**Background**

We build arc welding robots for small and medium fabricators and sell them through dealers, who install and service them. These customers weld frames, brackets and tanks in mixed batches. They need a six-axis arc welding robot arm that reaches round a part on a fixture without its cables catching on the clamps.

**Goals**

- Carry 4 kg at the tool flange, torch and mount included, and 10 kg of wire feeding equipment elsewhere on the arm.
- Reach 1.41 m from the vertical turning axis to the wrist centre.
- Turn at least 150° each way at the base, bend the wrist at least 120° each way from straight, and roll the torch at least 180° each way.
- Move the three main axes at 135°/s or more and the three wrist axes at 300°/s or more.
- Return to a taught point within ±0.1 mm.
- Weld with 1.2 mm wire at up to 350 A and 60% duty.
- A knocked torch must give way, stop the robot and return to its place.
- A dealer's fitter must be able to re-zero the arm and change the torch cable and other wearing parts on site with hand tools.

**Constraints**

- 500 arms a year; a mid-priced product.
- Mass no more than 185 kg.
- Floor: four M16 anchors on a 300 mm square. Tool flange: ISO 9409-1-50-4-M6.
- The existing cabinet supplies six servo axes at 200 V, 2,700 W of motors in all. Every axis must hold when power fails.
- The stocked coaxial torch cable is 22 mm thick and may flex to a radius of 110 mm.
- Indoor use at 5 to 40 °C, with spatter, fume and grinding dust.
- We machine, paint and assemble in house. Regional suppliers offer castings, forgings, sheet metal, gears, mouldings, rubber parts, springs and electronics.

# The design

**What the brief asks of the joints**

The worst case is the arm stretched level with both loads on it. The payload weighs 39 N and the feeding equipment 98 N. I take the payload's centre as 100 mm beyond the flange. Masses of links are estimates until castings are weighed.

**1. Links for 1.41 m**

The shoulder stands 160 mm ahead of the base axis. The lower arm is 580 long, the forearm line lies 200 above the elbow axis, and the wrist centre is 640 along it: 160 + 580 + √(200² + 640²) = 1,410 mm.

The elbow motor could sit at the shoulder and drive through a rod. That takes 8.9 kg of motor and reducer off the elbow and saves J2 about 51 N m (8.9 × 9.81 × 0.58). But the elbow turns 175°, so at both ends the rod would be 2.5° from dead centre, with 4% of its leverage. The motor goes on the elbow axis.

**2. Where the torch cable runs**

- **Outside the forearm:** round an elbow drum of 88 mm radius, the 22 mm cable must pay out about 270 mm each way for 155° of roll (99 × 2.7). That loop is what catches on clamps.
- **Inside the whole wrist:** it would have to bend at 110 mm radius inside a hub 92 mm across.
- **Chosen:** the cable passes through the hollow J4 drive, bows freely beside a one-sided forearm beam, and enters the hollow J6 spindle, bore 31.5.

The feeder sits behind the elbow, in line with J4. Halfway along the forearm its 10 kg would lie 0.55 m further out and add 54 N m at J2, which J2 does not have. Slots let the feeder slide ±12 mm to set the bow.

**3. Reducers for ±0.1 mm**

A planetary gearbox with 3 arcmin of play would let the wrist move 1.2 mm at J1 (0.87 mrad × 1,410). J1 to J3 therefore use cycloidal reducers, whose own bearings carry the links. J4 and J5 use strain wave units. J6 can take a 3 arcmin planetary box: the spur pair after it divides the play by 2.14, and the wire tip is 111 mm off the axis, which leaves 0.05 mm. A split, sprung pinion takes the play out of that pair.

| Axis | Needed | Motor × ratio, before losses | Rated at the joint |
|---|---|---|---|
| J1 | acceleration only | 2.39 × 123 = 294 N m | 225 (670 peak) |
| J2 | about 410 N m, estimated | 4.77 × 121 = 577 | 412, the reducer's limit |
| J3 | about 120, estimated (forearm 31, wrist 35 and payload 37 when level; more when tilted down) | 2.63 × 105 = 276 | 167, the reducer's limit |
| J4 | about 19, estimated (payload 12 and wrist 5 one way, the offset beam about 8 at right angles) | 0.64 × 93 = 60 | 28 |
| J5 | about 17 (39 N × 0.31 m, plus wrist 5) | 0.32 × 100 = 32 | 24 |
| J6 | 2.3 at 60 mm off the axis | 0.32 × 53.6 = 17 | 12 |

With about 50 kg m² outstretched, J1's peak torque reaches 150°/s in 0.2 s (50 × 2.62 / 670).

Six M14 screws on hardened washers hold the lower arm to J2. At 55 kN each, friction holds 2,280 N m (6 × 55 × 0.15 × 46 mm) against a peak of 1,029. Six M10 screws at J3 hold 900 against 412.

**4. Iron below, aluminium above**

Base and turret are grey iron: stiff, and their weight does not load J2. Lower arm, elbow, forearm and wrist body are A356 aluminium, heat-treated to T6. In iron, the same walls would weigh 2.7 times as much.

At 500 a year sand casting suits all of them, since cores form the cable rooms and the tooling stays cheap. It asks for draft, mostly 1.5°, and 3 mm of machining stock.

The lower arm stands to one side, so the load also twists it. An open channel would be weak in twist. The arm is therefore a closed box from hub to hub with 7 mm skins, and the harness lies in a channel on top.

**5. A wrist with a hole through it**

The J5 motor sits in the forearm and drives by a 9 mm belt. Driving J6 from there too needs a second belt. Two flanged pulleys, 13 mm wide each, would take all but 1 mm of the 27 mm of depth at the beam's tip, too little for the gaps round them. The J6 motor therefore stands in a bay of the wrist.

Its two leads must then cross J5. Twisted inside the 70 mm guide tube, 270° would be 3,900°/m, far beyond any flexing cable. Instead they wind on a 45 mm drum from a loop that rolls in an acetal tray. They bend but do not twist.

At J4 the four wrist leads lie in a slack three-turn coil between the torch cable's 28 mm pipe and a 46 mm tube.

**6. Keeping welding current in the torch**

The welding lead does not pass through the arm; it is strapped to a guard and plugs into the feeder. In the torch, only the core is live. Laminate, silicone and a mica sleeve cover it. A laminate block behind the shock sensor is a second barrier, and a laminate plate and bushes keep the feeder off the elbow.

**7. Crashes and overruns**

The shock sensor gives 5° every way and trips at 30 N. Rubber bumpers meet J2 and J3 within about a degree past their ranges, but 30 mm rubber cannot take a full-speed overrun, which at J2 brings 100 J and more; stops that yield must be added. At J1 a 20 mm pin meets a steel block and bends: 19 kN over 9 mm takes 171 J. The outstretched arm brings about 170 and a drive still pushing 33 more (670 × 9 / 184), so the pin must grow. After a crash it is knocked out and renewed.

**Making**

- Sand cast and machined: base, turret, links, connector box, hood and covers.
- Laser-cut sheet: flat covers, motor plates, brass zero pointers; folded for the feeder bracket.
- Turned: guide tubes, pulleys, flanges, most torch pieces. Belt grooves are milled.
- Hobbed: gears and pinions in 16MnCr5, case-hardened; the spindle in 42CrMo4, nitrided.
- Milled: J6 housing and lid, torch mount, lead tray.
- Bought: motors with brakes and absolute encoders, reducers, bearings, belts, seals, feeder, shock sensor, conduits, connectors, contact tip.

**Assembly and service**

1. Bolt the connector box to the base and clamp the harness in it.
2. Build J1 under the turret, set both on the base, and bolt from below.
3. Fit the J1 motor, then the J2 drive and the lower arm.
4. Build the elbow with its J3 and J4 drives and hang it on the arm.
5. Add forearm, J5 drive and wrist body; press in the guide tube and lead drum.
6. Build the J6 head on the bench and dowel it to the wrist.
7. Draw the harness through, lay the leads in coil and tray, grease the gears and close the covers.
8. Fit feeder, sensor and torch, and set the cable's bow.
9. Zero J1 to J5 with a 3 mm pin through the pointers, and J6 at two dimples.

The wrist leads part at a plug in the elbow, so the J4 belt can be changed. The lead tray unscrews to free the J5 belt.

**Check against the brief**

- Reach 1.41 m: met, 1,410 mm.
- Cables clear of clamps: not shown; the sweep of the torch cable and conduits must be checked on a fixture.
- 4 kg and 10 kg together: to be tested. J2 needs about 410 of 412 N m, so it has no margin for heavy castings. If the weighed castings exceed it, a larger reducer must go in, at the price of a heavier shoulder.
- Ranges: met; base ±170°, wrist bend ±135°, torch roll ±205°.
- Speeds: met; at least 150°/s and 340°/s. The fastest motor turns 5,670 rpm of 6,000.
- ±0.1 mm: to be tested. J1's spur pair alone has 0.08 mm of play at the wrist (0.12 / 68 / 32.54 × 1,410); the reducers' must be added.
- Torch cable radius 110 mm: to be tested. The estimate is 112 at both ends of J5, and J4 and J6 together can twist the cable by 360° (155 + 205), so it is a wearing part.
- 350 A at 60%: to be tested for heating.
- Knocked torch: gives way and opens the stop circuit; its return to place is to be tested.
- Service with hand tools: met for zeroing, belts and torch cable; changing the harness is to be tested.
- Mass under 185 kg: to be tested; the estimate is 166 kg.
- Floor and tool flange: met; four 18 mm holes on a 300 mm square, four M6 on a 50 mm circle.
- Supply: met, 2,700 W at 200 V.
- Holding without power: to be tested. Every motor has a brake, and J2's must hold 3.4 N m (410 / 121).
- Spatter and dust: covers are gasketed or bedded in sealant and shafts sealed; to be tested. The shoulder conduit's bell mouth is 1.5 mm wider than the conduit and needs a wiper.
- 5 to 40 °C: not shown; heating of the enclosed motors must be worked out.
- Cost: not costed.

Two more weak spots. J4, J5 and J6 have no hard stops, so only the controller's limits keep them from straining their leads and the torch cable. Hard stops must be added. And the 38 mm harness conduits bend to a radius of 58 with J2 laid fully back. They are rated for 45, but the cables inside work hard there. Their least flexing radius must be checked.

design.py (build123d, millimetres) builds the pieces and their assembly, and ends with product, the parts list, where each made piece names the folder of its shop programs. Its other words: bodies: what moves as one, the first standing still; joins: how the copies of a body hold; joints: a tree, each at 0 in the pose drawn; flexible: thin and springy; couples: gears, screws, belts and cables; cables: drawn only; order: each copy with the way it comes from, and how far; show: about six seconds of the product at work; stands: false if it is held, hung or bolted down; mounted: what a wall, door or bench holds; along: threaded on before the wire is fixed; in_place: wound, tied or threaded where it sits; yearly: how many are made in a year; spec: the ratings, loads, sizes and flows of such a product; drives: what moves each axis; tools: tool points with their payload; unit: two parts of one bought reducer or screw. Part 1 of 7:

FILE: design.py
"""Six-axis arc welding robot for 4 kg and 1.41 m, with the torch cable through forearm and wrist.

The robot faces -y; lower arm and forearm beam lie on its left, +x. Base and turret are drawn about the J1 axis on the
floor, the lower arm about J2, elbow and forearm about the J4 line above J3, wrist and torch about the wrist centre.
"""

import math
from bisect import bisect
from functools import cache
from itertools import accumulate
from typing import NamedTuple

from build123d import *


# ---------------------------------------------------------------- Axes and pose
SHOULDER_AHEAD, SHOULDER_HEIGHT = 160, 430
ARM_LENGTH, ELBOW_OFFSET, FOREARM_LENGTH = 580, 200, 640
LEAN, RISE = 26, 25
TILT = 90 + RISE  # of the torch, down from straight
J1_RANGE, J4_RANGE, J5_RANGE, J6_RANGE = 170, 155, 135, 205  # each way; J5 from straight, which is -45 to +225
J2_BACK, J2_FORWARD = 90, 155  # from upright
J3_RAISE, J3_FOLD = 90, 85  # from square to the lower arm; with J2 this is -170 to +180 against the horizon
OVERRUN = 1  # J2 and J3 meet their bumpers so many degrees past their ranges

# ---------------------------------------------------------------- Shop sizes
STOCK, DRAFT = 3, 1.5  # machining stock and draft of the castings
LEAD, PLAY = 0.8, 0.04  # lead-in chamfer of a seat; clearance of a pilot, taken off the shaft
PRESS, PIN_PRESS = 0.03, 0.02  # interference of a bearing ring and of a ground pin
GLUE = 0.1  # play of a glued seat
SHEET, BACKLASH = 2, {2: 0.06, 1.5: 0.03}  # backlash of each gear, by module
PITCH = {3: 0.5, 4: 0.7, 5: 0.8, 6: 1, 8: 1.25, 10: 1.5, 12: 1.75, 14: 2, 16: 2}
CLEAR = {3: 3.4, 4: 4.5, 5: 5.5, 6: 6.6, 8: 9, 10: 11, 12: 13.5, 14: 15.5, 16: 18}
HEAD = {3: 5.5, 4: 7, 5: 8.5, 6: 10, 8: 13, 10: 16, 12: 18, 14: 21, 16: 24}
COUNTERBORE = {3: 6.5, 4: 8, 5: 10, 6: 11, 8: 15}
DRILL_POINT, JIG_DRILL_POINT = 140, 118
O_CORD, O_GROOVE = 2, (2.7, 1.6)  # an O-ring and its groove: width, depth
GASKET, GASKET_SET = 1, 0.8  # a cover's gasket: free, and under the tightened cover
WASHERS = {5: (5.3, 10, 1), 6: (6.4, 12, 1.6), 8: (8.4, 16, 1.6), 10: (10.5, 18, 1.6), 14: (15, 24, 2.5), 16: (17, 30, 3)}  # M10 and M14 are of the small series

# ---------------------------------------------------------------- Base
# An outline is a list of corners (u, v, r): it runs anticlockwise round circles, and a negative r is a hollow corner.
ANCHOR_SQUARE, ANCHOR = 300, 16  # four holes of 18
FOOT_DOWELS, FOOT_DOWEL = [(155, -105), (-155, 105)], (10, 12)  # blind holes for the floor plate's two pins
FOOT_HALF, FOOT_HEIGHT, FOOT_GAP = 172, 22, 68
BASE_R, BASE_TOP, BASE_WALL = 170, 172, 11
CHEEK_X, CHEEK_TOP = 170, 140
CHEEK = [(120, -104, 4), (166, -64, 8), (166, 64, 8), (120, 104, 4)]
DECK_UNDER, DECK_TOP, DECK_PAD_R, BOWL_D = 104, 126, 84, 286
REAR_FACE, REAR_HALF = 170, 120
HATCH, HATCH_Z, HATCH_SCREWS, HATCH_WINDOW = (128, 92), 55, (114, 72), (96, 54)
DRAIN_D, BASE_DRAIN_PCD = 6, 236  # the drains also take the fixture's screws
BUNDLE_AT, BUNDLE_D = (203, 52), 32  # y and z of the harness in its clamp in the connector box
BUNDLE_CLAMP, BUNDLE_CLAMP_PITCH, BUNDLE_CLAMP_SINK = (59, 30, 21), 40, 7  # each half, DIN 3015-1 group 4
STOP_FACE, STOP_Z, STOP_BLOCK, STOP_PITCH = -159, 153, (40, 29, 29), 24  # the block is keyed in a slot of its width
STOP_BLOCK_UNDER, STOP_NOSE = 9, (8, 14)  # under its screws; its nose begins above them, and clear of the J1 pointer
DOG_ANGLES = (-90, -60, -30, 30, 60, 90)  # holes for the dogs of a limit switch, which narrow the sweep
BOX_DEPTH, BOX_BOTTOM, BOX_TOP, BOX_WALL = 148, 12, 146, 6
BOX_BOLTS, BOX_WINDOW, BOX_MID, BOX_WINDOW_Z = (150, 54), (110, 64), 70, 64
PANEL, PANEL_WINDOW, PANEL_THICK, PANEL_MID = (224, 118), (188, 86), 3, 79
# Sockets in the rear panel: x, z, thread, pitch
SOCKETS = {"Motor socket": (-56, 76, 42, 1.5), "Encoder socket": (4, 76, 36, 1.5), "Feeder socket": (48, 76, 16, 1), "Gas inlet": (76, 76, 12, 1)}
BOARD, BOARD_AT, BOARD_SCREWS = (90, 56, 1.6), (-20, 244, 26), (80, 46)
BATTERY_PLUG, BACKUP_PLUG = (34, 0), (-20, 14)  # on the board
BATTERY, BATTERY_AT, BATTERY_SCREWS = (34, 54, 17), (72, 244, 26), 50
BOX_BOND_AT, ARM_BOND_AT = (-85, 285), (58, 305)  # posts for the earth leads
PANEL_BOND_AT, PANEL_STUD, PANEL_NUT = (-22, 110), (5, 12), (8, 4.7)  # the panel's earth stud is pressed in from outside, in bare metal

# ---------------------------------------------------------------- J1 drive
J1_CARRIER_FACE, J1_CASE_FACE = 122, 176
J1_CARRIER_D, J1_SPIGOT_D, J1_FLANGE_D, J1_BORE = 150, 182, 222, 54  # hollow cycloidal reducer, RV-50C size
J1_CASE_PCD, J1_CARRIER_PCD, J1_FLANGE, J1_SPIGOT = 204, 118, 22, 18
J1_RATIO, J1_MODULE, J1_PINION_TEETH, J1_GEAR_TEETH = 32.54, 2, 18, 68
J1_GEAR_Z, J1_GEAR_WIDTH, J1_GEAR_PILOT, J1_GEAR_PCD = 200, 14, 66, 84
J1_MOTOR_ANGLE, J1_MOTOR_FACE, J1_BOSS_TOP = 130, 232, 240
THIN_BEARING = (55, 72, 9)  # 6811
J1_BEARINGS_Z, J1_FLOAT = (168, 217), 2  # both outer rings slide in their seats, and a wave washer stands over the upper one
WAVE_WASHER, WAVE_COUNT, WAVE_FREE = (64, 71, 0.6), 5, 3.5  # it preloads the pair with 200 N
J1_TUBE_D, J1_TUBE_BORE, J1_TUBE_TOP, J1_TUBE_FLANGE, J1_TUBE_PCD = 48, 42, 242, (80, 5), 66
J1_LINER_BORE, J1_LINER_LIP, J1_LINER_PROUD = 37, (52, 5), 3  # the liner keeps the harness off the steel at both mouths
J1_BEAD_D, J1_BEAD_ROOM, J1_BEAD_LEAD = 42.9, 0.3, (41.7, 1.6)  # its bead snaps over the tube's top, and holds it when cold has eased the fit; lead-in: diameter, length
J1_SEAL, J1_SEAL_TOP = (48, 62, 7), 236
J1_GREASE_R, J1_GREASE_ANGLE, J1_VENT_AT = 45, -10, (15, 56, 227)  # grease goes in under the deck, and out above the gears
J1_NIPPLE_DROP = 30  # its angled nipple faces the left hatch

# ---------------------------------------------------------------- Turret
TURRET_R, TURRET_RIM, TURRET_TOP, TURRET_WALL, TURRET_FLOOR = 168, 196, 326, 8, 192
TURRET_BLEND = 6  # where leg, buttress and side box rise from the disc
TURRET_FOOT = [(-70, -104, 28), (34, -130, 24), (112, -78, 24), (112, 72, 28), (20, 124, 30), (-66, 76, 62), (-122, -30, 28)]
TURRET_CROWN = [(-54, -88, 24), (42, -100, 16), (66, -96, 16), (92, 74, 24), (22, 114, 28), (-64, 74, 61), (-100, -24, 24)]
SIDE_BOX = [(60, -100, 12), (164, -64, 10), (164, 94, 10), (60, 108, 12)]
SIDE_FACE, SIDE_NOTCH_X, SIDE_NOTCH_LOW, SIDE_NOTCH_ANGLE = 169, 112, (-72, 283), 33
SIDE_PLATE = [(-65, 182, 4), (96, 182, 4), (96, 274, 4), (66, 274, -4), (58, 317, 4), (-5, 317, 4), (-65, 278, 4)]
SIDE_WINDOW = [(-40, 208, 12), (70, 208, 12), (70, 252, 12), (34, 292, 12), (6, 292, 12), (-40, 262, 12)]
SIDE_SCREWS, SIDE_BOLTS = [(53, 312), (-60, 273)], [(-59, 187), (90, 187)]
REAR_BOX, REAR_BOX_TOP = [(-56, 100, 14), (56, 100, 14), (56, 186, 14), (-56, 186, 14)], 250
# Sections of the leg under the shoulder drum: z, x0, x1, y0, y1, corner radius
LEG = [(186, -82, 46, -146, 30, 26), (388, -62, 40, -250, -32, 16), (478, -58, 39, -200, -76, 16)]
DRUM_R, DRUM_BACK, DRUM_FACE, DRUM_POCKET_D = 103, -66, 49, 178
HATCHWAY = [(-60, 70, 53), (-92, 22, 14), (10, 22, 14), (10, 110, 14)]
HOOD_CROWN = [*HATCHWAY[:3], (-12, 96, 14)]
DECK_FRONT, TOOLING_HOLES = -6, [(-100, 22), (-14, 104), (12, 104)]
HOOD_RIM, HOOD_HEIGHT, HOOD_WALL = 13, 26, 4
HOOD_SCREWS = [(-98, 1), (18, 1), (18, 131), (-103, 112)]
# The robot is slung from both eyes with the lower arm laid back and the elbow folded: its centre of mass is then 30 under the line between them.
EYES, EYE_TURNS, EYE_BOSS_R, EYE_BOSS_FOOT = [(166, 86), (-142, 60)], (45, 0), 14, 283
TURRET_CLAMP_R, TURRET_CLAMP_ANGLE, TURRET_CLAMP_Z, CLAMP_PLATE = 62, 25, 290, 3  # the harness twists only between this clamp and the base's
TURRET_CONDUIT_X, TURRET_CONDUIT_UP = 140, 40  # up the sloping face from its lower edge
FITTING, FITTING_PITCH, FITTING_COLLAR, FITTING_BORE = (48, 76, 4), 62, (46, 14), 34  # the flanged fittings on turret and elbow
# The conduits are coated spirals of spring wire, rated to flex at a radius of 45. They bend tightest at the ends of the ranges: to 58 with J2 laid back, to 63 with J3 raised.
# The shoulder's conduit is held at the arm and slides in a bell mouth at the turret, out of which it is drawn by 70 at most.
SLIDE_BORE, SLIDE_MOUTH, CONDUIT_INSIDE = 39.5, (45, 6), 85  # the harness follows it from a loop in the side box
BUMPER_D, REAR_BUMPER_HEIGHT, FRONT_BUMPER_HEIGHT = 30, 15, 30  # they catch the lower arm if it overruns
REAR_BUMPER_AT, REAR_BUMPER_SINK = (76, 58), 2.5
FRONT_BUMPER_AT, FRONT_BUMPER_TURN, FRONT_BUMPER_TILT = (117, -174, 261), 20, 20
BUTTRESS = {0: [(-8, -8, 11), (8, -8, 11), (8, 8, 11), (-8, 8, 11)], -92: [(-34, -22, 16), (22, -22, 16), (-8, 54, 16), (-30, 54, 16)]}  # its outlines at and behind the bumper's seat
# In a crash the stop pin bends in its relief, at about 19 kN over 9 mm, which takes the 170 J of the outstretched arm; it is then knocked out and renewed.
STOP_PIN, STOP_PIN_R, STOP_PIN_LOW, STOP_RELIEF, STOP_BOSS_D = (20, 70), 184, 163, (30, 20), 46
SHOULDER_GROMMET_AT, SHOULDER_GROMMET_WALL = (-62, 350), 5.5

# ---------------------------------------------------------------- J2 and J3 drives
class Cycloid(NamedTuple):
    """A two-stage cycloidal reducer along x: where its faces lie, and its diameters."""
    ratio: int
    floor: float
    back: float
    seat: float
    flange: float
    front: float
    output: float
    carrier_d: float
    spigot_d: float
    flange_d: float
    pcd: float
    case_screw: int
    output_screw: int
    output_spots: list
    motor_face: float
    input_d: float


J2_UNIT = Cycloid(121, -3, 0, 18, 40, 72, 76, 128, 160, 190, 175, 8, 14,  # RV-40E size
                  [(y, way * z) for way in (1, -1) for y, z in ((-28, 39), (0, 42), (28, 39))], -24, 32)
J3_UNIT = Cycloid(105, 16, 17, 27, 43, 78, 82, 100, 124, 145, 135, 6, 10,  # RV-20E size
                  [(way * y, z) for way in (1, -1) for y, z in ((24, -21), (27, 0), (24, 21))], -4, 26)
CASE_SCREWS = 16
J2_NIPPLE_RISE, J3_NIPPLE_X, J3_NIPPLE_ANGLE = 70, 8, -22.5  # grease goes in on the motor's side, and out at a plug in the hub

# ---------------------------------------------------------------- Lower arm
ARM_INNER, ARM_OUTER, ARM_WALL, ARM_FLOOR, ARM_PARTING = 52, 133, 9, 87, 61
J2_HUB_FLOOR, J3_HUB_FLOOR = 102, 104
# From hub to hub the arm is a closed box, which takes its twist; the harness lies in a channel on top of it
# Stations of the box: z, x of the channel's floor, and the hollow's front and rear
ARM_BOX = [(70, J2_HUB_FLOOR, -52, 78), (90, J2_HUB_FLOOR, -43, 79), (150, ARM_FLOOR, -19, 81), (190, ARM_FLOOR, -14, 82), (420, ARM_FLOOR, -14, 83),
           (460, ARM_FLOOR, -19, 82), (510, J3_HUB_FLOOR, -40, 76), (530, J3_HUB_FLOOR, -49, 73)]
ARM_SKIN, ARM_HUB_WALL = 7, 11
ARM_CORE_NECK, ARM_CORE_WINDOW = (44, 11), 30  # the box's core rests in both hubs, and is steadied through the floor
ARM_OUTLINE = [(0, 0, 85), (-10, 170, 100), (-8, 440, 100), (0, ARM_LENGTH, 75), (-172, 420, -150), (-172, 190, -150)]
ARM_RIM = [(-100, 110), (10, 110), (140, 137), (478, 137), (578, 110), (628, 107), (670, 107)]  # z, x of the channel's rim
REAR_RIM_Y, REAR_RIM = 40, [(10, 110), (110, 114), (150, 138)]  # the rear wall is lower, so that the conduit passes it when the arm lies back
ARM_RING_R, ARM_RING_TOP = 97, 74
HARNESS_COVER = [(-14, 156, 4), (82, 156, 4), (82, 458, 4), (-14, 458, 4)]
HARNESS_SCREWS = [(y, z) for z in (161, 305, 453) for y in (-8, 76)]
CONDUIT_D, CONDUIT_X, CONDUIT_Y, CONDUIT_SWUNG = 38, 110, 33, 21  # y in the clamps, and at the cover's ends
CLAMP_Z, CLAMP_PITCH, CLAMP_STRAP = (263, 347), 60, (30, 1.5)  # deep under the cover, so that the conduits swing across the channel
J3_BUMPER_AT, J3_REAR_BUMPER_AT = (20, 31), (44, 31)  # up each flank under the J3 hub, and out from the parting
# Each saddle shuts a slit cuff, whose plug grips the cables and whose claws lock between the turns of the conduit
CUFF_D, CUFF_BEAD, CUFF_SOCKET, CUFF_CLAWS = 42, (45, 3), 22, (3, 6, 1.5)  # claws: count, pitch, height
GREASE_PLUG_AT, ARM_DRAINS = (-38, -16), (176, 305, 438)  # the drains, behind the conduit, also take the fixture's screws
# J1 to J5 are zeroed by a pin of 3 through the pointer's tongue into the other link. The pointers are set when the robot is calibrated, and their screws locked.
POINTER, POINTER_PITCH, POINTER_TIP_R, ZERO_PIN = (26, 10, 1.5), 16, 3.5, (3, 4)
POINTER_REACH, LONG_REACH, PLATE_REACH, WRIST_REACH = 16, 30, 7, 9  # from the screws to the pin
J1_POINTER_ANGLE, J2_POINTER_AT, J3_POINTER_AT, J4_POINTER_AT, J4_POINTER_ANGLE = 40, (64, 106), (76, 82), (-130, 87), 10  # along the axis, and radius
MARK, J6_MARK_ANGLE = (3, 1.5), 180  # J6 has two dimples

# ---------------------------------------------------------------- Elbow
ELBOW_DRUM_R, ELBOW_DRUM_FACE = 80, 50
ROLL_R, ROLL_FRONT, ELBOW_REAR, ELBOW_SIDE, ELBOW_WALL = 88, -118, 110, 155, 6
# Outlines of the side box in x and z, at three places along y
ELBOW_BOX = {-106: [(0, 0, 76), (52, -92, 14), (144, -70, 14), (144, 88, 14), (50, 81, 14)],
             0: [(0, 0, 80), (52, -98, 14), (147, -84, 14), (147, 92, 14), (50, 85, 14)],
             ELBOW_REAR + STOCK: [(0, 0, 76), (50, -80, 14), (144, -54, 14), (144, 88, 14), (50, 81, 14)]}
ELBOW_BROW = ((45, -104), (155, -67))  # x, y along the box's slanted front
NECK = [(-200, 1, 40, -76, 76, 12), (-138, 1, 40, -87, 102, 14), (-56, -50, 42, -101, 106, 20)]
NECK_PAD, NECK_PAD_X = ((-86, -50), (-120, -56)), -34  # y and z of the pad on the neck's right
NOTCH_X, NOTCH_Y, NOTCH_Z, J4_SHELF_THICK = 76, 50, 4, 11  # the corner in which the J4 motor stands
ELBOW_PLATE = [(-58, -76, 4), (-2, -88, 4), (102, -60, 4), (102, -5, 4), (49, 3, -4), (42, 96, 4), (-58, 95, 4)]
ELBOW_WINDOW = [(-36, -56, 12), (0, -64, 12), (78, -42, 12), (78, -26, 12), (32, -2, -12), (16, 72, 12), (-36, 72, 12)]
ELBOW_SCREWS = [(-55, -72), (97, -55), (37, 91), (-55, 91)]
ELBOW_PLUG_X, ELBOW_PLUG_Z, PLUG_D = 118, 70, 25
STRIKER, STRIKER_ROOT, STRIKER_Z = (30, 24), (44, 34), -88  # the two lugs that meet the J3 bumpers: at the face, and where they leave the side box
ELBOW_CONDUIT_AT, ELBOW_CONDUIT_FACE, ELBOW_CONDUIT_WALL = (131, 2), -102, 10
ELBOW_GROMMET_AT, ELBOW_GROMMET_FACE, ELBOW_GROMMET_WALL = (58, -100), -33, 29
REAR_GROMMET_AT, REAR_WALL = (122, -30), 14
LEAD_GUARD, LEAD_GUARD_AT, LEAD_GUARD_SCREWS = (36, 60), (162, -36), [(149.5, -48), (149.5, -14)]
TIE_SLOT, TIE_SLOTS_AT = (4, 6), [(172, -52), (172, -20)]  # the welding lead is strapped to the guard
COUPLER, COUPLER_AT, COUPLER_PITCH = (36, 16, 16), (78, -58), 26  # here the wrist's leads part, so that the J4 belt can be changed
REAR_BORE, REAR_COVER_D, REAR_COVER_PCD, TORCH_GROMMET_D = 112, 144, 130, 36
BRACKET_PAD, BRACKET_PAD_Z, BRACKET_BOLTS = (100, 22, 76), -126, [(x, z) for x in (-28, 28) for z in (-124, -152)]

# ---------------------------------------------------------------- J4 and J5 drives
BELT_PITCH, BELT_WIDTH, BELT_BACK, PITCH_LINE = 5, 9, 1.7, 0.57  # HTD 5M
GROOVE_DEPTH, GROOVE_R, GROOVE_FLANK, TOOTH_TIP_R, TOOTH_RUN_OUT = 2.16, 1.56, 7, 0.48, 0.02  # a 5M pulley's groove, JB/T 7512.2; the tips' radii run out just over the turned rim
J4_RATIO, J5_RATIO = 50, 80
J4_OUTPUT, J4_FLANGE, J4_SEAT, J4_BACK, J4_SHAFT_END = -112, -100, -88, -40, -20
J4_OUTPUT_D, J4_FLANGE_D, J4_BODY_D, J4_PCD, J4_OUTPUT_PCD = 120, 152, 122, 138, 86
J4_SHAFT_D, J4_BORE, J4_PILOT_D = 66, 55, 70
J4_TEETH, J4_BELT_TEETH, J4_BELT_Y, J4_MOTOR_ANGLE, J4_PLATE_THICK = (30, 56), 95, 32, 26, 6
J4_BEARING, J4_PULLEY_PCD = (50, 72, 12), 61  # a 6910 on the guide tube carries the pulley under the belt
J4_CIRCLIP, J4_CIRCLIP_GROOVE = (2.5, 5), (75, 2.65)  # DIN 472, 72: thickness and width; it locks the outer ring, and the inner ring floats
J4_FLOAT = 0.08  # the tube is turned so much under the inner ring's bore, which leaves a sliding fit when it is anodised and warm
J4_PLATE, J4_PLATE_SCREWS = (68, 92), (36, 73)
J4_TUBE_D, J4_TUBE_BORE, J4_TUBE_END, J4_TUBE_FLANGE, J4_TUBE_PCD, J4_TUBE_PILOT = 52, 46, 46, (73, 4), 66, 58
# The torch cable has a pipe of its own through J4. The wrist's leads are coiled round it, and turn out into the forearm's web behind a cover that shuts the throat.
PIPE_D, PIPE_WALL, PIPE_END = 28, 2, 104
COIL_R, COIL_TURNS, COIL_PITCH, COIL_BEND = (J4_TUBE_BORE + PIPE_D) / 4, 3, 62, 21
COIL_START, COIL_END, COIL_RUN_OUT = 50, -108, 4  # the angle at which the leads meet the pipe; where their turns end, and how far beyond they run straight again
THROAT_SPACER, THROAT_COVER_THICK, THROAT_HUB = (5.5, 35, 10), 3, (34, 8)  # spacer: across flats, length, thread
J5_OUTPUT, J5_FLANGE, J5_SEAT, J5_BACK, J5_SHAFT_END = 61, 82, 94, 101, 115
J5_OUTPUT_D, J5_FLANGE_D, J5_PILOT_D, J5_PCD, J5_OUTPUT_PCD = 62, 80, 54, 71, 46
J5_SHAFT_D, J5_BORE, J5_KEY = 25, 19, 3
J5_RIM_D, J5_RIMS = 45, (2, 4)  # the large pulley's flanges: the inner one is turned on it, the outer one pressed on
J5_TEETH, J5_BELT_TEETH, J5_BELT_X, J5_MOTOR_RISE = (20, 25), 190, 109, 79
J5_TUBE_D, J5_TUBE_BORE, J5_TUBE_END, J5_TUBE_SEAT, J5_TUBE_FLANGE = 18, 15, 121, 22, (26, 2)
J5_SHELF, J5_PLATE, J5_PLATE_THICK, J5_PLATE_SCREWS = 95, (88, 48), 4, (72, 32)

# ---------------------------------------------------------------- Forearm
BEAM_INNER, BEAM_THICK_INNER, BEAM_FACE, BEAM_WALL, BEAM_FLOOR, COVER_FACE = 94, 74, 120, 6, 102, 132
BEAM_OUTLINE = [(-FOREARM_LENGTH, 0, 48), (-310, -190, -200), (-176, 31, 12), (-180, 97, 14), (-264, 96, 30)]
J5_POINTER_ALONG, VENT_ALONG, BEAM_UNDER_X = 18, 66, 108  # on the beam's underside, from its tip
BEAM_STEP = (-542, -450)  # the beam thickens where the wrist no longer sweeps past it
COVER_SCREWS = [(-672, 24), (-508, -15), (-346, 13), (-173, 28), (-174, 98), (-350, 100), (-514, 65)]
# The root flows from the J4 flange into the beam: y, x0, x1, z0, z1, fullness (above, below)
ROOT = [(-121, -75, 76, -75, 76, (2, 2)), (-138, -71, 80, -71, 80, (2.1, 2.1)), (-168, -66, 100, -66, 102, (3, 2.4)),
        (-205, -54, 112, -62, 113, (4, 2.6)), (-246, -26, 114, -56, 119, (4.5, 2.8)), (-290, 14, 114, -31, 115, (4.5, 3)),
        (-338, 46, 114, -13, 104, (4, 3.5)), (-400, 62, 114, -4, 90, (4, 4)), (-470, 80, 112, -8, 74, (4, 4))]
ROOT_FLOOR, THROAT_R, SLICE = -138, 50, ((-100, -140), (50, -260))  # the root is sliced along this line in x and y
BOW_WAY_D, BOW_WAY_FROM, BOW_WAY_CLIMB = 28, -216, 33  # the bridge's front edge is hollowed where the torch cable climbs past it
BEAM_ROOM = [(-440, 14, 14), (-300, 34, 12), (-300, 90, 12), (-440, 62, 12)]
COVER_WINDOW = [(-FOREARM_LENGTH, 0, 34), (-310, -190, -214), (-188, 42, 4), (-190, 90, 4), (-264, 96, 16)]  # in the cover's gasket
LEAD_HOLE_AT, LEAD_HOLE_D = (-160, 0), 26  # from the throat into the hollow web
WEB_ROOM = (-146, -380)  # the web is hollow over this length
LEAD_X, LEAD_ANGLE, LEAD_PITCH, LEAD_RUN = 116, 10.5, 4.4, 315  # the J6 leads run to their tray between the belt's two sides
CLIPS_ALONG, DRAIN_ALONG = (100, 172), 240  # these holes also take the fixture's screws
# The J6 leads cross J5 without twist: they turn with the guide tube, and a drum on its end winds them out of a loop that rolls in a tray under the cover
J6_LEADS, LAID_BEND = (4, 3.5), 3.3  # power and encoder; the least radius of a cable that lies still, in diameters
LEAD_DRUM_D, LEAD_DRUM_HUB_D, LEAD_DRUM_WELL_D, LEAD_DRUM_ASIDE = 45, 23, 26, (4.5, 0.5)  # each lead enters the tube so far beside the axis
TRAY_ANGLE, TRAY_LENGTH, TRAY_R, TRAY_WALL, TRAY_FLOOR, TRAY_TOP, TRAY_PASSAGE = 11, 128, 30.5, 2, 123, 127.5, 10
TRAY_TURN_AT, TRAY_TURN_R, LEAD_NIP = 50, 12, 0.2  # the leads turn back in a groove of the tray, which grips them as those of the drum do
TRAY_WINDOW_AT, TRAY_WINDOW_D, LOOP_WOUND = 60, 16, 58  # the last is the loop's centre when the drum is full
TRAY_SCREWS, TRAY_POST_D = [(49, 8), (154, 27.5)], 10

# ---------------------------------------------------------------- Wrist
WRIST_INNER, WRIST_OUTER, WRIST_COVER_X, WRIST_POCKET_X = 53, 92, 34, 82
HEAD_TOP, HEAD_BOTTOM, HEAD_R, HEAD_FLAT, LID_THICK = -151, -195, 57, 84, 5
WRIST_OUTLINE = [(0, 0, 46), (-134, -92, -100), (-30, -146, 4), (50, -146, 4), (24, -60, 30)]
WRIST_CROWN = [(6, 0, 24), (-108, -92, -100), (-4, -146, 4), (50, -146, 4), (20, -60, 30)]
WRIST_POCKET = (-24, -46, 8)  # its front, its top and its corners' radius
COLUMN_BACK, HUB_WALL = 8.5, 5  # the column's back, and the wall round the J5 reducer
# The J6 motor and its gearbox stand behind the column and beside the J5 reducer, in a bay of wrist body and cover
BAY_PLAY, BAY_WALL, BAY_FOOT, BAY_LEDGE = 1.5, 4, -149, (86, 59, -40)  # the bay's back slopes to this x, y and z
WRIST_PANEL, WRIST_PANEL_AT, WRIST_PANEL_DEPTH = (44, 92), (12, -114), 1.5  # sunk in the column's face
WRIST_SCREWS, WRIST_POST = [(-24, 31), (30, 25), (-27, -138), (21, -136)], 10  # the last one stands on a post in the pocket
APRON, APRON_SCREWS, APRON_SMALL_SCREW = (-33, 46, -203), [(y, z) for y in (-22, 26) for z in (-176, -189)], (38, -190)
DOWEL, DOWEL_SUNK, HEAD_DOWELS, LID_DOWELS = (4, 10), 6, [(-11, -183), (15, -183)], [(54, -30), (72, 38)]
HEAD_CORNERS, HEAD_LOBE_R = [(HEAD_FLAT - 5, -28, 5), (HEAD_FLAT - 5, 46, 5)], 29  # the lobe behind them holds the pinion
HEAD_FLOOR = -191  # of the pinion's room
LID_PCD, LID_CORNER_SCREWS, LID_GASKET = 105, [(74, -20), (66, 58), (12, 67)], (0.5, 0.4)  # the gasket: free and set
J6_MODULE, J6_TEETH, J6_MOTOR_ANGLE, J6_GEAR_TOP, J6_GEAR_WIDTH = 1.5, (28, 60), 55, -158, 10
J6_RATIO, J6_GEARBOX, J6_GEARBOX_PCD, J6_GEARBOX_PILOT, J6_SHAFT, J6_KEY = 25, (40, 58), 34, 26, (10, 25), 3
# The pinion is split, and a ring spring turns its halves against each other with 1.4 N m, so that the mesh has no backlash
SCISSOR_GAP, SCISSOR_HUB_D, SCISSOR_ROOM, SCISSOR_PIN, SCISSOR_PIN_ANGLE = 0.1, 20, (30.5, 3.2), (2, 5), 12
SCISSOR_WIRE, SCISSOR_R, SCISSOR_BEND, SCISSOR_WOUND = 3, 13.5, 327.5, 11.5
SCISSOR_BORE, SCISSOR_KEYWAY = 10.06, 3.2  # the loose half turns a degree each way on the key, so that the teeth enter the mesh
J6_SET_SCREW, J6_SET_SCREW_UP, J6_SET_SCREW_ANGLES = (4, 5), 3.5, (135, 225)  # the keyed pinion slides on, so that no force passes the gearbox's bearings
J6_BEARING_TOP, J6_BORE, J6_NECK_SEAL, J6_FLANGE_SEAL = -175, 31.5, (42, 52, 4), (62, 74, 6)
J6_PLUG_Z, J6_PLUG_ANGLES = -164, (-65, -120)  # grease in and out
RETAINER_D, RETAINER_THICK, RETAINER_PCD = 98, 8.2, 87
J6_NIP = 0.8  # retainer and tool flange stand off housing and spindle, so that their screws clamp even a pair of rings that is 0.5 narrow
FLANGE_FACE, FLANGE_D, FLANGE_PCD, TOOL_PCD, TOOL_PIN = -212, 63, 44, 50, (6, 12)  # with J6_BORE, the tool flange ISO 9409-1-50-4-M6
BUSH_D, BUSH_FLANGE, BUSH_HEIGHT, BUSH_PCD = 64, 9, 22, 58
GUIDE_Z, GUIDE_HALF, GUIDE_LEG = -54, 20, 24
GUIDE_EDGE, GUIDE_SPAN, GUIDE_STRIP = 14, (-38, 24), (2, 4, 1)  # x and y of the edge beside the torch cable; its grommet strip: back, depth, lips

# ---------------------------------------------------------------- Feeder and its bracket
BRACKET_HALF, BRACKET_TOP, BRACKET_THICK, BRACKET_END = 46, -104, 3, 358
BRACKET_DEPTHS, BRACKET_TIP = {1: 142, -1: 60}, 36  # of its left and right cheek at the elbow, and at the far end
BRACKET_WINDOW = [(146, -198, 8), (262, -148, 5), (146, -140, 8)]
BRACKET_FOOT, BRACKET_FOOT_Z, BRACKET_SLOT = 16, (-114, -162), 24  # each cheek turns in to a foot
FEEDER_PAD, FEEDER_PLATE, FEEDER_MID = (92, 190, 5), (100, 200, 3), 230
FEEDER_BODY, FEEDER_BOLTS = (92, 184, 128), [(x, y) for x in (-20, 20) for y in (170, 300)]
FEEDER_BUSH, FEEDER_BUSH_FLANGE, FEEDER_BUSH_HOLE = (9, 5), (16, 2), 9.5  # keeps each screw off the bracket
WELDING_SOCKET_AT, WELDING_SOCKET = (-24, -55), (24, 1.5)  # in the feeder's plastic rear wall
FEEDER_WALL, POWER_LEAD_D = 8, 14  # the feeder's own short lead of 50 mm2, from that socket to the power clamp at its outlet
FEED_GEAR_AT, FEED_GEAR_R, FEED_GEAR_FACE, FEED_CAP_PRESS = (304, -13), 42, 72, 0.2
FEED_MOTOR_AT, FEED_MOTOR_R, FEED_MOTOR_Z = (44, 346), 32, (-46, 140)
SADDLE_Y, SADDLE_WIDTH, SADDLE_TOP, SADDLE_DROP, SADDLE_R, SADDLE_TURN, SADDLE_LIP = 298, 44, -130, 54, 16, 160, 16

# ---------------------------------------------------------------- Torch
ADAPTER_R, ADAPTER_THICK, ADAPTER_RECESS, ADAPTER_BORE = 36, 12, 2.5, 35  # the bore clears the cable through the sensor's whole give
SENSOR_SIDE, SENSOR_Z, SENSOR_SCREWS = 44, (-345, -272), [(x, z) for x in (-14, 14) for z in (-296, -318)]
SENSOR_PIVOT, SENSOR_BALL, SENSOR_SLEEVE, SENSOR_TILT = -280, 29, 23, 5  # the sprung mount gives so many degrees every way
SENSOR_COLLAR, SENSOR_COLLAR_Z = 34, (-362, -348)
HOLDER, HOLDER_TOP, INSULATOR = (40, 12, 96), -232, (40, 22, 58)
INSULATOR_PITCH, HOLDER_SCREWS_Z, INSULATOR_SINK = 22, (-246, -262), (13, 14)  # the earthed screws lie deep in the insulator
ADAPTER_DOWEL_AT, HOLDER_DOWELS_Z, SENSOR_DOWELS = (15.5, 6.5), (-237, -275), [(x, -307) for x in (-14, 14)]
DIAMOND_LAND, DIAMOND_WAIST, DIAMOND_NECK = 0.25, 0.6, (0.8, 0.5)  # of a diamond pin's head, in diameters; the undercut below it, in diameters and its length
# Only the torch's core is live: plug, body, ferrule, neck, tip holder and tip. Boot, sleeve, bush, washer, jacket and nozzle sleeve cover it from end to end,
# so that the bright shell and nut, the nozzle and the shock sensor are dead
TORCH_SHANK, TORCH_TOP, TORCH_BOTTOM, TORCH_HEAD, TORCH_SLEEVE_WALL = 16, -250, -413, 20, 2
SHELL_THREAD, SHELL_BORE, SHELL_SHANK, SHELL_WEB, TORCH_BUSH_FLOOR = (28, 1.5), 23, (24, 11.5), 3, 4
JACKET_D, THRUST_WASHER, BOOT = 17, 3, (27, 3, 8)  # the boot: diameter, and how far it laps the mount and the cable
NUT_D, NUT_Z, NUT_FLATS, FERRULE = 32, (-425, -391), (30, 14), 6
NECK_D, NECK_WALL, NECK_TOP, NECK_STRAIGHT, NECK_R, NECK_BEND, NECK_END = 14, 2.5, -379, 70, 70, 40, 66
NECK_KEY, NECK_KEY_Z, NECK_SLOT = (4, 5), -383, 7  # a pin in the torch body enters a slot in the neck's end, and clocks it
NOZZLE_D, NOZZLE_LENGTH, STICK_OUT = 20, 60, 15
TORCH_CABLE_D, LINER_D = 22, 3.8
TORCH_BOW_R = 160  # the torch cable bows freely from the pipe to the bush; the feeder's slots set its slack


class Motor(NamedTuple):
    """An AC servo motor with brake and encoder: flange face on z = 0, shaft toward +z, plugs toward +x."""
    watts: int
    side: float
    lengths: tuple  # stator, brake, encoder
    cap: float
    pilot: float
    pcd: float
    screw: int
    flange: float
    shaft: tuple  # diameter, length, key
    grams: int
    rpm: tuple = (3000, 6000)  # rated, top


PILOT_HEIGHT = 3
MOTORS = {
    "J1": Motor(750, 80, (62, 26, 20), 64, 70, 90, 6, 9, (14, 32, 5), 3100),
    "J2": Motor(1000, 120, (96, 36, 20), 92, 110, 145, 8, 13, (19, 45, 6), 6800, (2000, 4000)),
    "J3": Motor(550, 110, (66, 28, 18), 76, 95, 115, 8, 10, (16, 35, 5), 4200, (2000, 4000)),
    "J4": Motor(200, 60, (58, 42, 30), 54, 50, 70, 5, 7, (14, 30, 5), 1500),
    "J5": Motor(100, 40, (58, 26, 18), 38, 30, 46, 4, 6, (8, 25, 3), 650),
    "J6": Motor(100, 40, (58, 26, 18), 38, 30, 46, 4, 6, (8, 25, 0), 650),
}


# ================================================================ Ways of drawing
def polar(r, angle):
    return r * math.cos(math.radians(angle)), r * math.sin(math.radians(angle))


def ring(pcd, count, start=0.0, about=(0, 0)):
    return [(about[0] + u, about[1] + v) for u, v in (polar(pcd / 2, start + k * 360 / count) for k in range(count))]


def grid(size, about=(0, 0)):
    return [(about[0] + a * size[0] / 2, about[1] + b * size[1] / 2) for a, b in ((-1, -1), (1, -1), (1, 1), (-1, 1))]


def box(size, r, about=(0, 0)):
    """The corners of a rounded rectangle."""
    return [(u, v, r) for u, v in grid((size[0] - 2 * r, size[1] - 2 * r), about)]


def arcs(corners, inset=0.0):
    """For each corner of an outline: where its arc starts, its middle, where it ends, its centre and its radius."""
    circles = [(complex(u, v), r - inset) for u, v, r in corners]
    outward = []
    for (a, ra), (b, rb) in zip(circles, circles[1:] + circles[:1]):
        lean = (ra - rb) / abs(b - a)
        outward.append((b - a) / abs(b - a) * complex(lean, -math.sqrt(1 - lean * lean)))
    found = []
    for (centre, r), before, after in zip(circles, outward[-1:] + outward[:-1], outward):
        turn = math.atan2((after / before).imag, (after / before).real)
        half = (turn % math.tau if r > 0 else -(-turn % math.tau)) / 2
        found.append((centre + r * before, centre + r * before * complex(math.cos(half), math.sin(half)), centre + r * after, centre, r))
    return found


def outline(corners, plane=Plane.XY, inset=0.0):
    """The face inside an outline, drawn in by inset."""
    path, edges = arcs(corners, inset), []
    spot = lambda p: plane.from_local_coords((p.real, p.imag))
    for (start, middle, end, _, r), following in zip(path, path[1:] + path[:1]):
        edges += [Edge.make_three_point_arc(spot(start), spot(middle), spot(end))] if r else []
        edges.append(Edge.make_line(spot(end), spot(following[0])))
    return Face(Wire(edges))


def level(z):
    return Plane.XY.offset(z)


def across(x):
    return Plane.YZ.offset(x)


def along(y):
    return Plane.XZ.offset(-y)


def slope(height, angle=DRAFT):
    return abs(height) * math.tan(math.radians(angle))


def drafted(corners, plane, start, end, inset=0.0, mode=Mode.ADD):
    """An outline carried from start to end, narrowing by the draft."""
    return loft([outline(corners, plane(start), inset), outline(corners, plane(end), inset + slope(end - start))], ruled=True, mode=mode)


def prism(corners, plane, start, end, inset=0.0, mode=Mode.ADD):
    return extrude(outline(corners, plane(start), inset), abs(end - start), dir=plane(end).origin - plane(start).origin, mode=mode)


def stacked(rows, inset=0.0, mode=Mode.ADD):
    """A loft through rounded rectangles: z, x0, x1, y0, y1, corner radius."""
    return loft([outline(box((x1 - x0, y1 - y0), r, ((x0 + x1) / 2, (y0 + y1) / 2)), level(z), inset) for z, x0, x1, y0, y1, r in rows], ruled=True, mode=mode)


def turned(profile, at=Location(), mode=Mode.ADD):
    """A closed profile of (diameter, z), revolved about the z axis of a place."""
    face = Face(Wire.make_polygon([(d / 2, 0, z) for d, z in profile]))
    return add(at * Solid.revolve(face, 360, Axis.Z), mode=mode)


def tube(bore, d, start, end, at=Location(), mode=Mode.ADD):
    return turned([(bore, start), (d, start), (d, end), (bore, end)], at, mode)


def steps(*runs, lead=0.5):
    """One side of a turned profile from (diameter, from z, to z), rising in z, with chamfered ends; a negative lead is for a bore."""
    points = [point for d, start, end in runs for point in ((d, start), (d, end))]
    (first, low), (last, high) = points[0], points[-1]
    return [(first - 2 * lead, low), (first, low + abs(lead)), *points[1:-1], (last, high - abs(lead)), (last - 2 * lead, high)]


def flowing(rows, count=22):
    """A smooth body along y through rows (y, x0, x1, z0, z1, fullness), which are first set at even steps."""
    flat = [(*row[:5], *row[5]) for row in rows]
    spans = [math.hypot(b[0] - a[0], max(abs(v - u) for u, v in zip(a[1:5], b[1:5]))) for a, b in zip(flat, flat[1:])]
    rates = [[(v - u) / h for u, v in zip(a, b)] for a, b, h in zip(flat, flat[1:], spans)]
    slopes = [rates[0], *([2 * p * q / (p + q) if p * q > 0 else 0 for p, q in zip(a, b)] for a, b in zip(rates, rates[1:])), rates[-1]]
    run, sections = [0, *accumulate(spans)], []
    for i in range(count):
        s = i * run[-1] / (count - 1)
        k = min(bisect(run, s), len(spans)) - 1
        t, h = (s - run[k]) / spans[k], spans[k]
        y, x0, x1, z0, z1, above, below = [(1 + 2 * t) * (1 - t) ** 2 * a + t * (1 - t) ** 2 * h * p + t * t * (3 - 2 * t) * b + t * t * (t - 1) * h * q
                                           for a, b, p, q in zip(flat[k], flat[k + 1], slopes[k], slopes[k + 1])]
        points = []
        for c, e in ring(2, 24):
            full = above if e > 0 else below
            reach = (abs(c) ** full + abs(e) ** full) ** (-1 / full) / 2
            points.append(Vector((x0 + x1) / 2 + (x1 - x0) * c * reach, y, (z0 + z1) / 2 + (z1 - z0) * e * reach))
        sections.append(Wire(Edge.make_spline(points, periodic=True, parameters=list(range(25)))))
    return Solid.make_loft(sections)


def edges_on(part, plane):
    """The edges that lie in a plane."""
    return [e for e in part.edges() if all(abs(plane.to_local_coords(e @ t).Z) < 0.001 for t in (0, 0.4, 1))]


def seams(part):
    """The hollow edges in which the bodies of a casting meet."""
    normals = {}
    for face in part.faces():
        for edge in face.edges():
            normals.setdefault(edge, []).append(face.normal_at(edge @ 0.5))
    apart = {edge: pair[0] - pair[-1] for edge, pair in normals.items()}
    return [edge for edge, way in apart.items() if way.length > 0.12 and part.is_inside(edge @ 0.5 + way.normalized() * 0.3)]


# ================================================================ Machined features, shared with the programs
class Side(NamedTuple):
    """A face that is worked on: its origin, the two ways along it, and the way out of the metal."""
    origin: Vector
    u: Vector
    v: Vector
    out: Vector

    def point(self, u=0.0, v=0.0, lift=0.0):
        return self.origin + self.u * u + self.v * v + self.out * lift

    def at(self, u=0.0, v=0.0, lift=0.0):
        return Location(Plane(self.point(u, v, lift), self.u, self.out))

    def moved(self, u, v, lift):
        return self._replace(origin=self.point(u, v, lift))

    def plane(self, lift=0.0):
        return Plane(self.point(lift=lift), self.u, self.u.cross(self.v))

def side(way, place):
    """The face that looks toward way, such as "-X", at that coordinate. Spots on it are given in the order x, y, z."""
    axes = {"X": Vector(1, 0, 0), "Y": Vector(0, 1, 0), "Z": Vector(0, 0, 1)}
    axis = axes.pop(way[1])
    return Side(axis * place, *axes.values(), axis if way[0] == "+" else -axis)


def slanted(origin, turn, tilt):
    """A face that looks forward, then is tipped up by tilt and turned to the left."""
    plane = Plane(Rot(0, 0, turn) * Rot(90 - tilt, 0, 0))
    return Side(Vector(origin), plane.x_dir, plane.y_dir, plane.z_dir)


def radial(r, angle, z):
    """The side of a round piece about z, at that angle."""
    return Side(Vector(*polar(r, angle), z), Vector(0, 0, 1), Vector(*polar(1, angle - 90), 0), Vector(*polar(1, angle), 0))


def rim(r, angle, x, about=(0, 0)):
    """The same about x."""
    return Side(Vector(x, *about) + Vector(0, *polar(r, angle)), Vector(1, 0, 0), Vector(0, *polar(1, angle - 90)), Vector(0, *polar(1, angle)))


class Flat(NamedTuple):
    """All that stands above a side inside an outline is milled away."""
    name: str
    side: Side
    corners: list
    height: float = STOCK + 1

    def cutters(self):
        return [Solid.extrude(outline(self.corners, self.side.plane()), self.side.out * self.height)]


class Seat(NamedTuple):
    """A bore with a flat floor, from one depth under a side to another, with a lead-in."""
    name: str
    side: Side
    d: float
    start: float
    end: float
    spot: tuple = (0, 0)
    lead: float = LEAD

    def cutters(self):
        r, mouth = self.d / 2, [(self.d / 2 + self.lead, 0, -self.start)] * bool(self.lead)
        profile = [(0, 0, -self.start), (0, 0, -self.end), (r, 0, -self.end), (r, 0, -self.start - self.lead), *mouth]
        return [self.side.at(*self.spot) * Solid.revolve(Face(Wire.make_polygon(profile)), 360, Axis.Z)]


class Holes(NamedTuple):
    """Drilled, tapped or reamed holes. A blind thread has three pitches of drilled hole under it."""
    name: str
    side: Side
    spots: list
    d: float
    depth: float
    kind: str = "drill"
    through: bool = False
    head: tuple = ()  # counterbore: diameter, depth
    above: float = 0  # how far the metal may stand above the side
    passage: float = 0  # how deep the drill goes, where a short thread leads into a room
    point: float = DRILL_POINT

    @property
    def drill(self):
        return {"drill": self.d, "ream": round(self.d - (0.2 if self.d < 13 else 0.5), 1), "tap": math.ceil(10 * (self.d - PITCH.get(self.d, 0)) - 0.01) / 10}[self.kind]

    @property
    def drilled(self):
        return self.passage or self.depth + (0 if self.through else {"drill": 0, "ream": 2, "tap": 3 * PITCH.get(self.d, 0)}[self.kind])

    def cutters(self):
        mouth = [(self.d / 2, -self.head[1]), (self.head[0] / 2, -self.head[1]), (self.head[0] / 2, self.above)] if self.head else [(self.d / 2, self.above)]
        tip = self.drilled + self.drill / 2 / math.tan(math.radians(self.point / 2))
        foot = [(0, -self.depth)] if self.through else [(0, -tip)] + [(self.drill / 2, -self.drilled), (self.drill / 2, -self.depth)] * (self.kind != "drill")
        profile = [(0, self.above), *foot, (self.d / 2, -self.depth), *mouth]
        cutter = Solid.revolve(Face(Wire.make_polygon([(r, 0, z) for r, z in profile])), 360, Axis.Z)
        return [place * cutter for place in self.places()]

    def places(self, lift=0.0):
        return [self.side.at(*spot, lift) for spot in self.spots]

    def threads(self):
        return [{"male": False, "d": self.d, "pitch": PITCH[self.d], "from": list(self.side.point(*spot)), "to": list(self.side.point(*spot, -self.depth))}
                for spot in self.spots if self.kind == "tap"]


class Slot(NamedTuple):
    """A slot that comes in along u from the end of a piece, and ends round at the side's origin."""
    name: str
    side: Side
    width: float
    length: float
    depth: float

    def cutters(self):
        return [Solid.extrude(outline([(0, 0, self.width / 2), (self.length, 0, self.width / 2)], self.side.plane(1)), -self.side.out * (self.depth + 1))]


class Channel(NamedTuple):
    """A groove that bends round a centre from one angle to another, and runs straight out at both ends."""
    name: str
    side: Side
    centre: tuple
    r: float
    angles: tuple
    run: float
    width: float
    depth: float

    @property
    def middle(self):
        """Its start, the start and end of its bend, and its end."""
        first, last = (complex(*polar(1, angle)) for angle in self.angles)
        return [(self.centre[0] + p.real, self.centre[1] + p.imag) for p in (first * complex(self.r, -self.run), first * self.r, last * self.r, last * complex(self.r, self.run))]

    @property
    def corners(self):
        half = self.width / 2
        return [(*self.middle[0], half), (*self.centre, self.r + half), (*self.middle[-1], half), (*self.centre, half - self.r)]

    def cutters(self):
        return [Solid.extrude(outline(self.corners, self.side.plane(1)), -self.side.out * (self.depth + 1))]


def tapped(name, face, spots, size, depth, **more):
    return Holes(name, face, spots, size, depth, "tap", **more)


def clearance(name, face, spots, size, depth, sunk=0, **more):
    return Holes(name, face, spots, CLEAR[size], depth, through=True, head=(COUNTERBORE[size], sunk) if sunk else (), **more)


def nipple_hole(face, spot, passage):
    return tapped("grease nipple", face, [spot], 6, 8, passage=passage)


def zero_mark(face, spot=(0, 0)):
    return Holes("zero mark", face, [spot], *MARK, above=1, point=JIG_DRILL_POINT)


def zero_hole(face, spot=(0, 0), point=JIG_DRILL_POINT):
    return Holes("zero hole", face, [spot], *ZERO_PIN, "ream", above=1.5, passage=ZERO_PIN[1] + 0.5, point=point)


def dowel_holes(name, face, spots):
    return Holes(name, face, spots, DOWEL[0] - PIN_PRESS, DOWEL_SUNK, "ream")


def over_dowels(holes):
    """The holes in the piece that slides over the pressed dowels."""
    return holes._replace(side=holes.side._replace(out=-holes.side.out), d=DOWEL[0] + 0.02, depth=DOWEL[1] - DOWEL_SUNK + 0.2)


def machine(*features):
    for feature in features:
        add(feature.cutters(), mode=Mode.SUBTRACT)


def pad(face, size, depth=8, tail=0):
    """A small cast pad whose top is that side; a tail along v takes it to the parting."""
    prism(box((size[0], size[1] + abs(tail)), 3, (0, tail / 2)), face.plane, -depth, 0)


def belt_centres(teeth, belt_teeth):
    """The distance between two pulleys that a belt of so many teeth gives."""
    small, large = (count * BELT_PITCH / math.pi for count in teeth)
    straight = belt_teeth * BELT_PITCH - math.pi * (small + large) / 2
    return (straight + math.sqrt(straight ** 2 - 2 * (large - small) ** 2)) / 4


def pulley_d(teeth):
    return teeth * BELT_PITCH / math.pi - 2 * PITCH_LINE


# ================================================================ Places
FLOOR = Location()
SHOULDER = Pos(0, -SHOULDER_AHEAD, SHOULDER_HEIGHT) * Rot(-LEAN, 0, 0)
ELBOW = SHOULDER * Pos(0, 0, ARM_LENGTH) * Rot(LEAN - RISE, 0, 0) * Pos(0, 0, ELBOW_OFFSET)
WRIST = ELBOW * Pos(0, -FOREARM_LENGTH, 0) * Rot(RISE, 0, 0)
J2_AT, J3_AT, J5_AT = (-SHOULDER_AHEAD, SHOULDER_HEIGHT), (0, -ELBOW_OFFSET), (-FOREARM_LENGTH, 0)
J2_AXIS, J3_AXIS, J5_AXIS = (side("+X", 0).at(*spot) for spot in (J2_AT, J3_AT, J5_AT))
J4_AXIS = side("+Y", 0).at()
J1_MOTOR_AT = polar(J1_MODULE * (J1_PINION_TEETH + J1_GEAR_TEETH) / 2, J1_MOTOR_ANGLE)
J4_MOTOR_AT = polar(belt_centres(J4_TEETH, J4_BELT_TEETH), J4_MOTOR_ANGLE)
J5_MOTOR_AT = (math.sqrt(belt_centres(J5_TEETH, J5_BELT_TEETH) ** 2 - J5_MOTOR_RISE ** 2) - FOREARM_LENGTH, J5_MOTOR_RISE)
J6_MOTOR_AT = polar(J6_MODULE * sum(J6_TEETH) / 2, J6_MOTOR_ANGLE)


def pointer_holes(origin, tongue, out, depth=6, **more):
    """The two screws of a pointer, whose tongue lies along v."""
    return tapped("pointer screws", Side(Vector(origin), Vector(tongue).cross(Vector(out)), Vector(tongue), Vector(out)), [(way * POINTER_PITCH / 2, 0) for way in (-1, 1)], 3, depth, **more)


J1_POINTER_WAY, J4_POINTER_WAY = Vector(*polar(1, J1_POINTER_ANGLE - 90), 0), Vector(1, 0, 0).rotate(Axis.Y, -J4_POINTER_ANGLE)
POINTER_HOLES = [pointer_holes(J1_POINTER_WAY * (TURRET_R + 1) + (0, 0, J1_CASE_FACE + 7), (0, 0, -1), J1_POINTER_WAY),
                 pointer_holes((J2_POINTER_AT[0], -J2_POINTER_AT[1], 0), (-1, 0, 0), (0, -1, 0)),
                 pointer_holes((J3_POINTER_AT[0], -J3_POINTER_AT[1], ARM_LENGTH), (-1, 0, 0), (0, -1, 0)),
                 pointer_holes(J4_POINTER_WAY * J4_POINTER_AT[1] + (0, J4_POINTER_AT[0], 0), (0, 1, 0), J4_POINTER_WAY)]
ZERO_PLATE_HOLES = pointer_holes((J2_POINTER_AT[0] - POINTER_REACH - PLATE_REACH, J2_AT[0] - DRUM_R - 0.5, J2_AT[1]), (1, 0, 0), (0, -1, 0), 4.5)
TIP_END, BEAM_WAIST = arcs(BEAM_OUTLINE)[0][2], arcs(BEAM_OUTLINE)[1][0]
BEAM_WAY = Vector(0, (BEAM_WAIST - TIP_END).real, (BEAM_WAIST - TIP_END).imag).normalized()
BEAM_UNDER = Side(Vector(BEAM_UNDER_X, TIP_END.real, TIP_END.imag), BEAM_WAY, Vector(1, 0, 0), BEAM_WAY.cross(Vector(1, 0, 0)))
POINTER_HOLES.append(pointer_holes(BEAM_UNDER.point(J5_POINTER_ALONG, 0, 1), (-1, 0, 0), BEAM_UNDER.out, BEAM_WALL + 2, through=True))
J5_ZERO_AT = POINTER_HOLES[4].side.point(lift=WRIST_REACH) - Vector(0, *J5_AT)  # with the wrist square to the forearm
J1_GREASE_AT = polar(J1_GREASE_R, J1_GREASE_ANGLE)
FITTING_SPOTS = [(0, way * FITTING_PITCH / 2) for way in (-1, 1)]
ROOM = 60  # how far an open face's cut reaches past the metal, both sides together


# ================================================================ Base
BASE_UNDER, BASE_DECK, BASE_REAR = side("-Z", 0), side("+Z", DECK_TOP), side("+Y", REAR_FACE)
ANCHOR_HOLES = Holes("anchor holes", BASE_UNDER, grid((ANCHOR_SQUARE, ANCHOR_SQUARE)), CLEAR[ANCHOR], FOOT_HEIGHT, through=True)
ANCHOR_SEAT = side("+Z", FOOT_HEIGHT - 1.5)
FOOT_DOWEL_HOLES = Holes("floor pins", BASE_UNDER, FOOT_DOWELS, *FOOT_DOWEL, "ream")
J1_CARRIER_HOLES = clearance("J1 carrier screws", side("-Z", DECK_UNDER), ring(J1_CARRIER_PCD, 9, 10), 10, J1_CARRIER_FACE - DECK_UNDER)
J1_TUBE_HOLES = tapped("guide tube screws", side("-Z", DECK_UNDER), ring(J1_TUBE_PCD, 3, 30), 5, 10)
HATCH_HOLES = [tapped("hatch screws", side(way, x), grid(HATCH_SCREWS, (0, HATCH_Z)), 5, 8) for way, x in (("+X", CHEEK_X - SHEET), ("-X", SHEET - CHEEK_X))]
BOX_HOLES = tapped("connector box screws", BASE_REAR, grid(BOX_BOLTS, (0, BOX_MID)), 8, 16)
STOP_HOLES = tapped("stop block screws", side("-Y", STOP_FACE), [(way * STOP_PITCH / 2, STOP_Z) for way in (-1, 1)], 8, -STOP_FACE - BOWL_D / 2 + 3, through=True)
DOG_HOLES = [tapped("dog hole", slanted((*polar(BASE_R - 2, angle - 90), STOP_Z), angle, 0), [(0, 0)], 8, 12) for angle in DOG_ANGLES]
BASE_DRAINS = Holes("drain holes", side("+Z", DECK_TOP - 4), ring(BASE_DRAIN_PCD, 6), DRAIN_D, DECK_TOP - DECK_UNDER - 7, through=True)
J1_TUBE_SEAT = Seat("guide tube bore", J1_CARRIER_HOLES.side, J1_TUBE_D, O_GROOVE[1], J1_CARRIER_FACE - DECK_UNDER + 1, lead=0)
J1_NIPPLE_HOLE = nipple_hole(J1_CARRIER_HOLES.side, J1_GREASE_AT, DECK_TOP + STOCK - DECK_UNDER)
J1_ZERO = zero_hole(radial(BASE_R - slope(BASE_TOP, 1.2), J1_POINTER_ANGLE - 90, POINTER_HOLES[0].side.origin.Z - POINTER_REACH))
BASE_CUTS = [
    Flat("foot", BASE_UNDER, box((2 * FOOT_HALF + ROOM,) * 2, 10)),
    Flat("underside of the deck", J1_CARRIER_HOLES.side, box((2 * DECK_PAD_R + 12,) * 2, DECK_PAD_R + 5)),
    Seat("O-ring seat", J1_CARRIER_HOLES.side, J1_TUBE_D + 2 * O_GROOVE[0], 0, O_GROOVE[1], lead=0), J1_TUBE_SEAT,
    J1_CARRIER_HOLES, J1_TUBE_HOLES, J1_NIPPLE_HOLE, FOOT_DOWEL_HOLES,
    Flat("rim", side("+Z", BASE_TOP), box((2 * BASE_R + ROOM,) * 2, 10)),
    Flat("deck", BASE_DECK, box((2 * DECK_PAD_R + 12,) * 2, DECK_PAD_R + 5)),
    Seat("J1 carrier seat", BASE_DECK, J1_CARRIER_D, 0, DECK_TOP - J1_CARRIER_FACE),
    ANCHOR_HOLES, *(Seat("washer seat", ANCHOR_SEAT, 2 * ANCHOR, -1.5, 0, spot, 0) for spot in ANCHOR_HOLES.spots),
    *(Flat("hatch face", holes.side, box((HATCH[0] + 90, CHEEK_TOP + 40), 10, (0, CHEEK_TOP / 2)), 7) for holes in HATCH_HOLES), *HATCH_HOLES,
    Flat("rear face", BASE_REAR, box((2 * REAR_HALF + 6, BOX_TOP + ROOM), 10, (0, BOX_TOP / 2)), 7), BOX_HOLES,
    Flat("stop block slot", STOP_HOLES.side, box((STOP_BLOCK[0], 50), 4.5, (0, STOP_Z - STOP_BLOCK_UNDER + 25)), 12), STOP_HOLES, *DOG_HOLES, J1_ZERO]
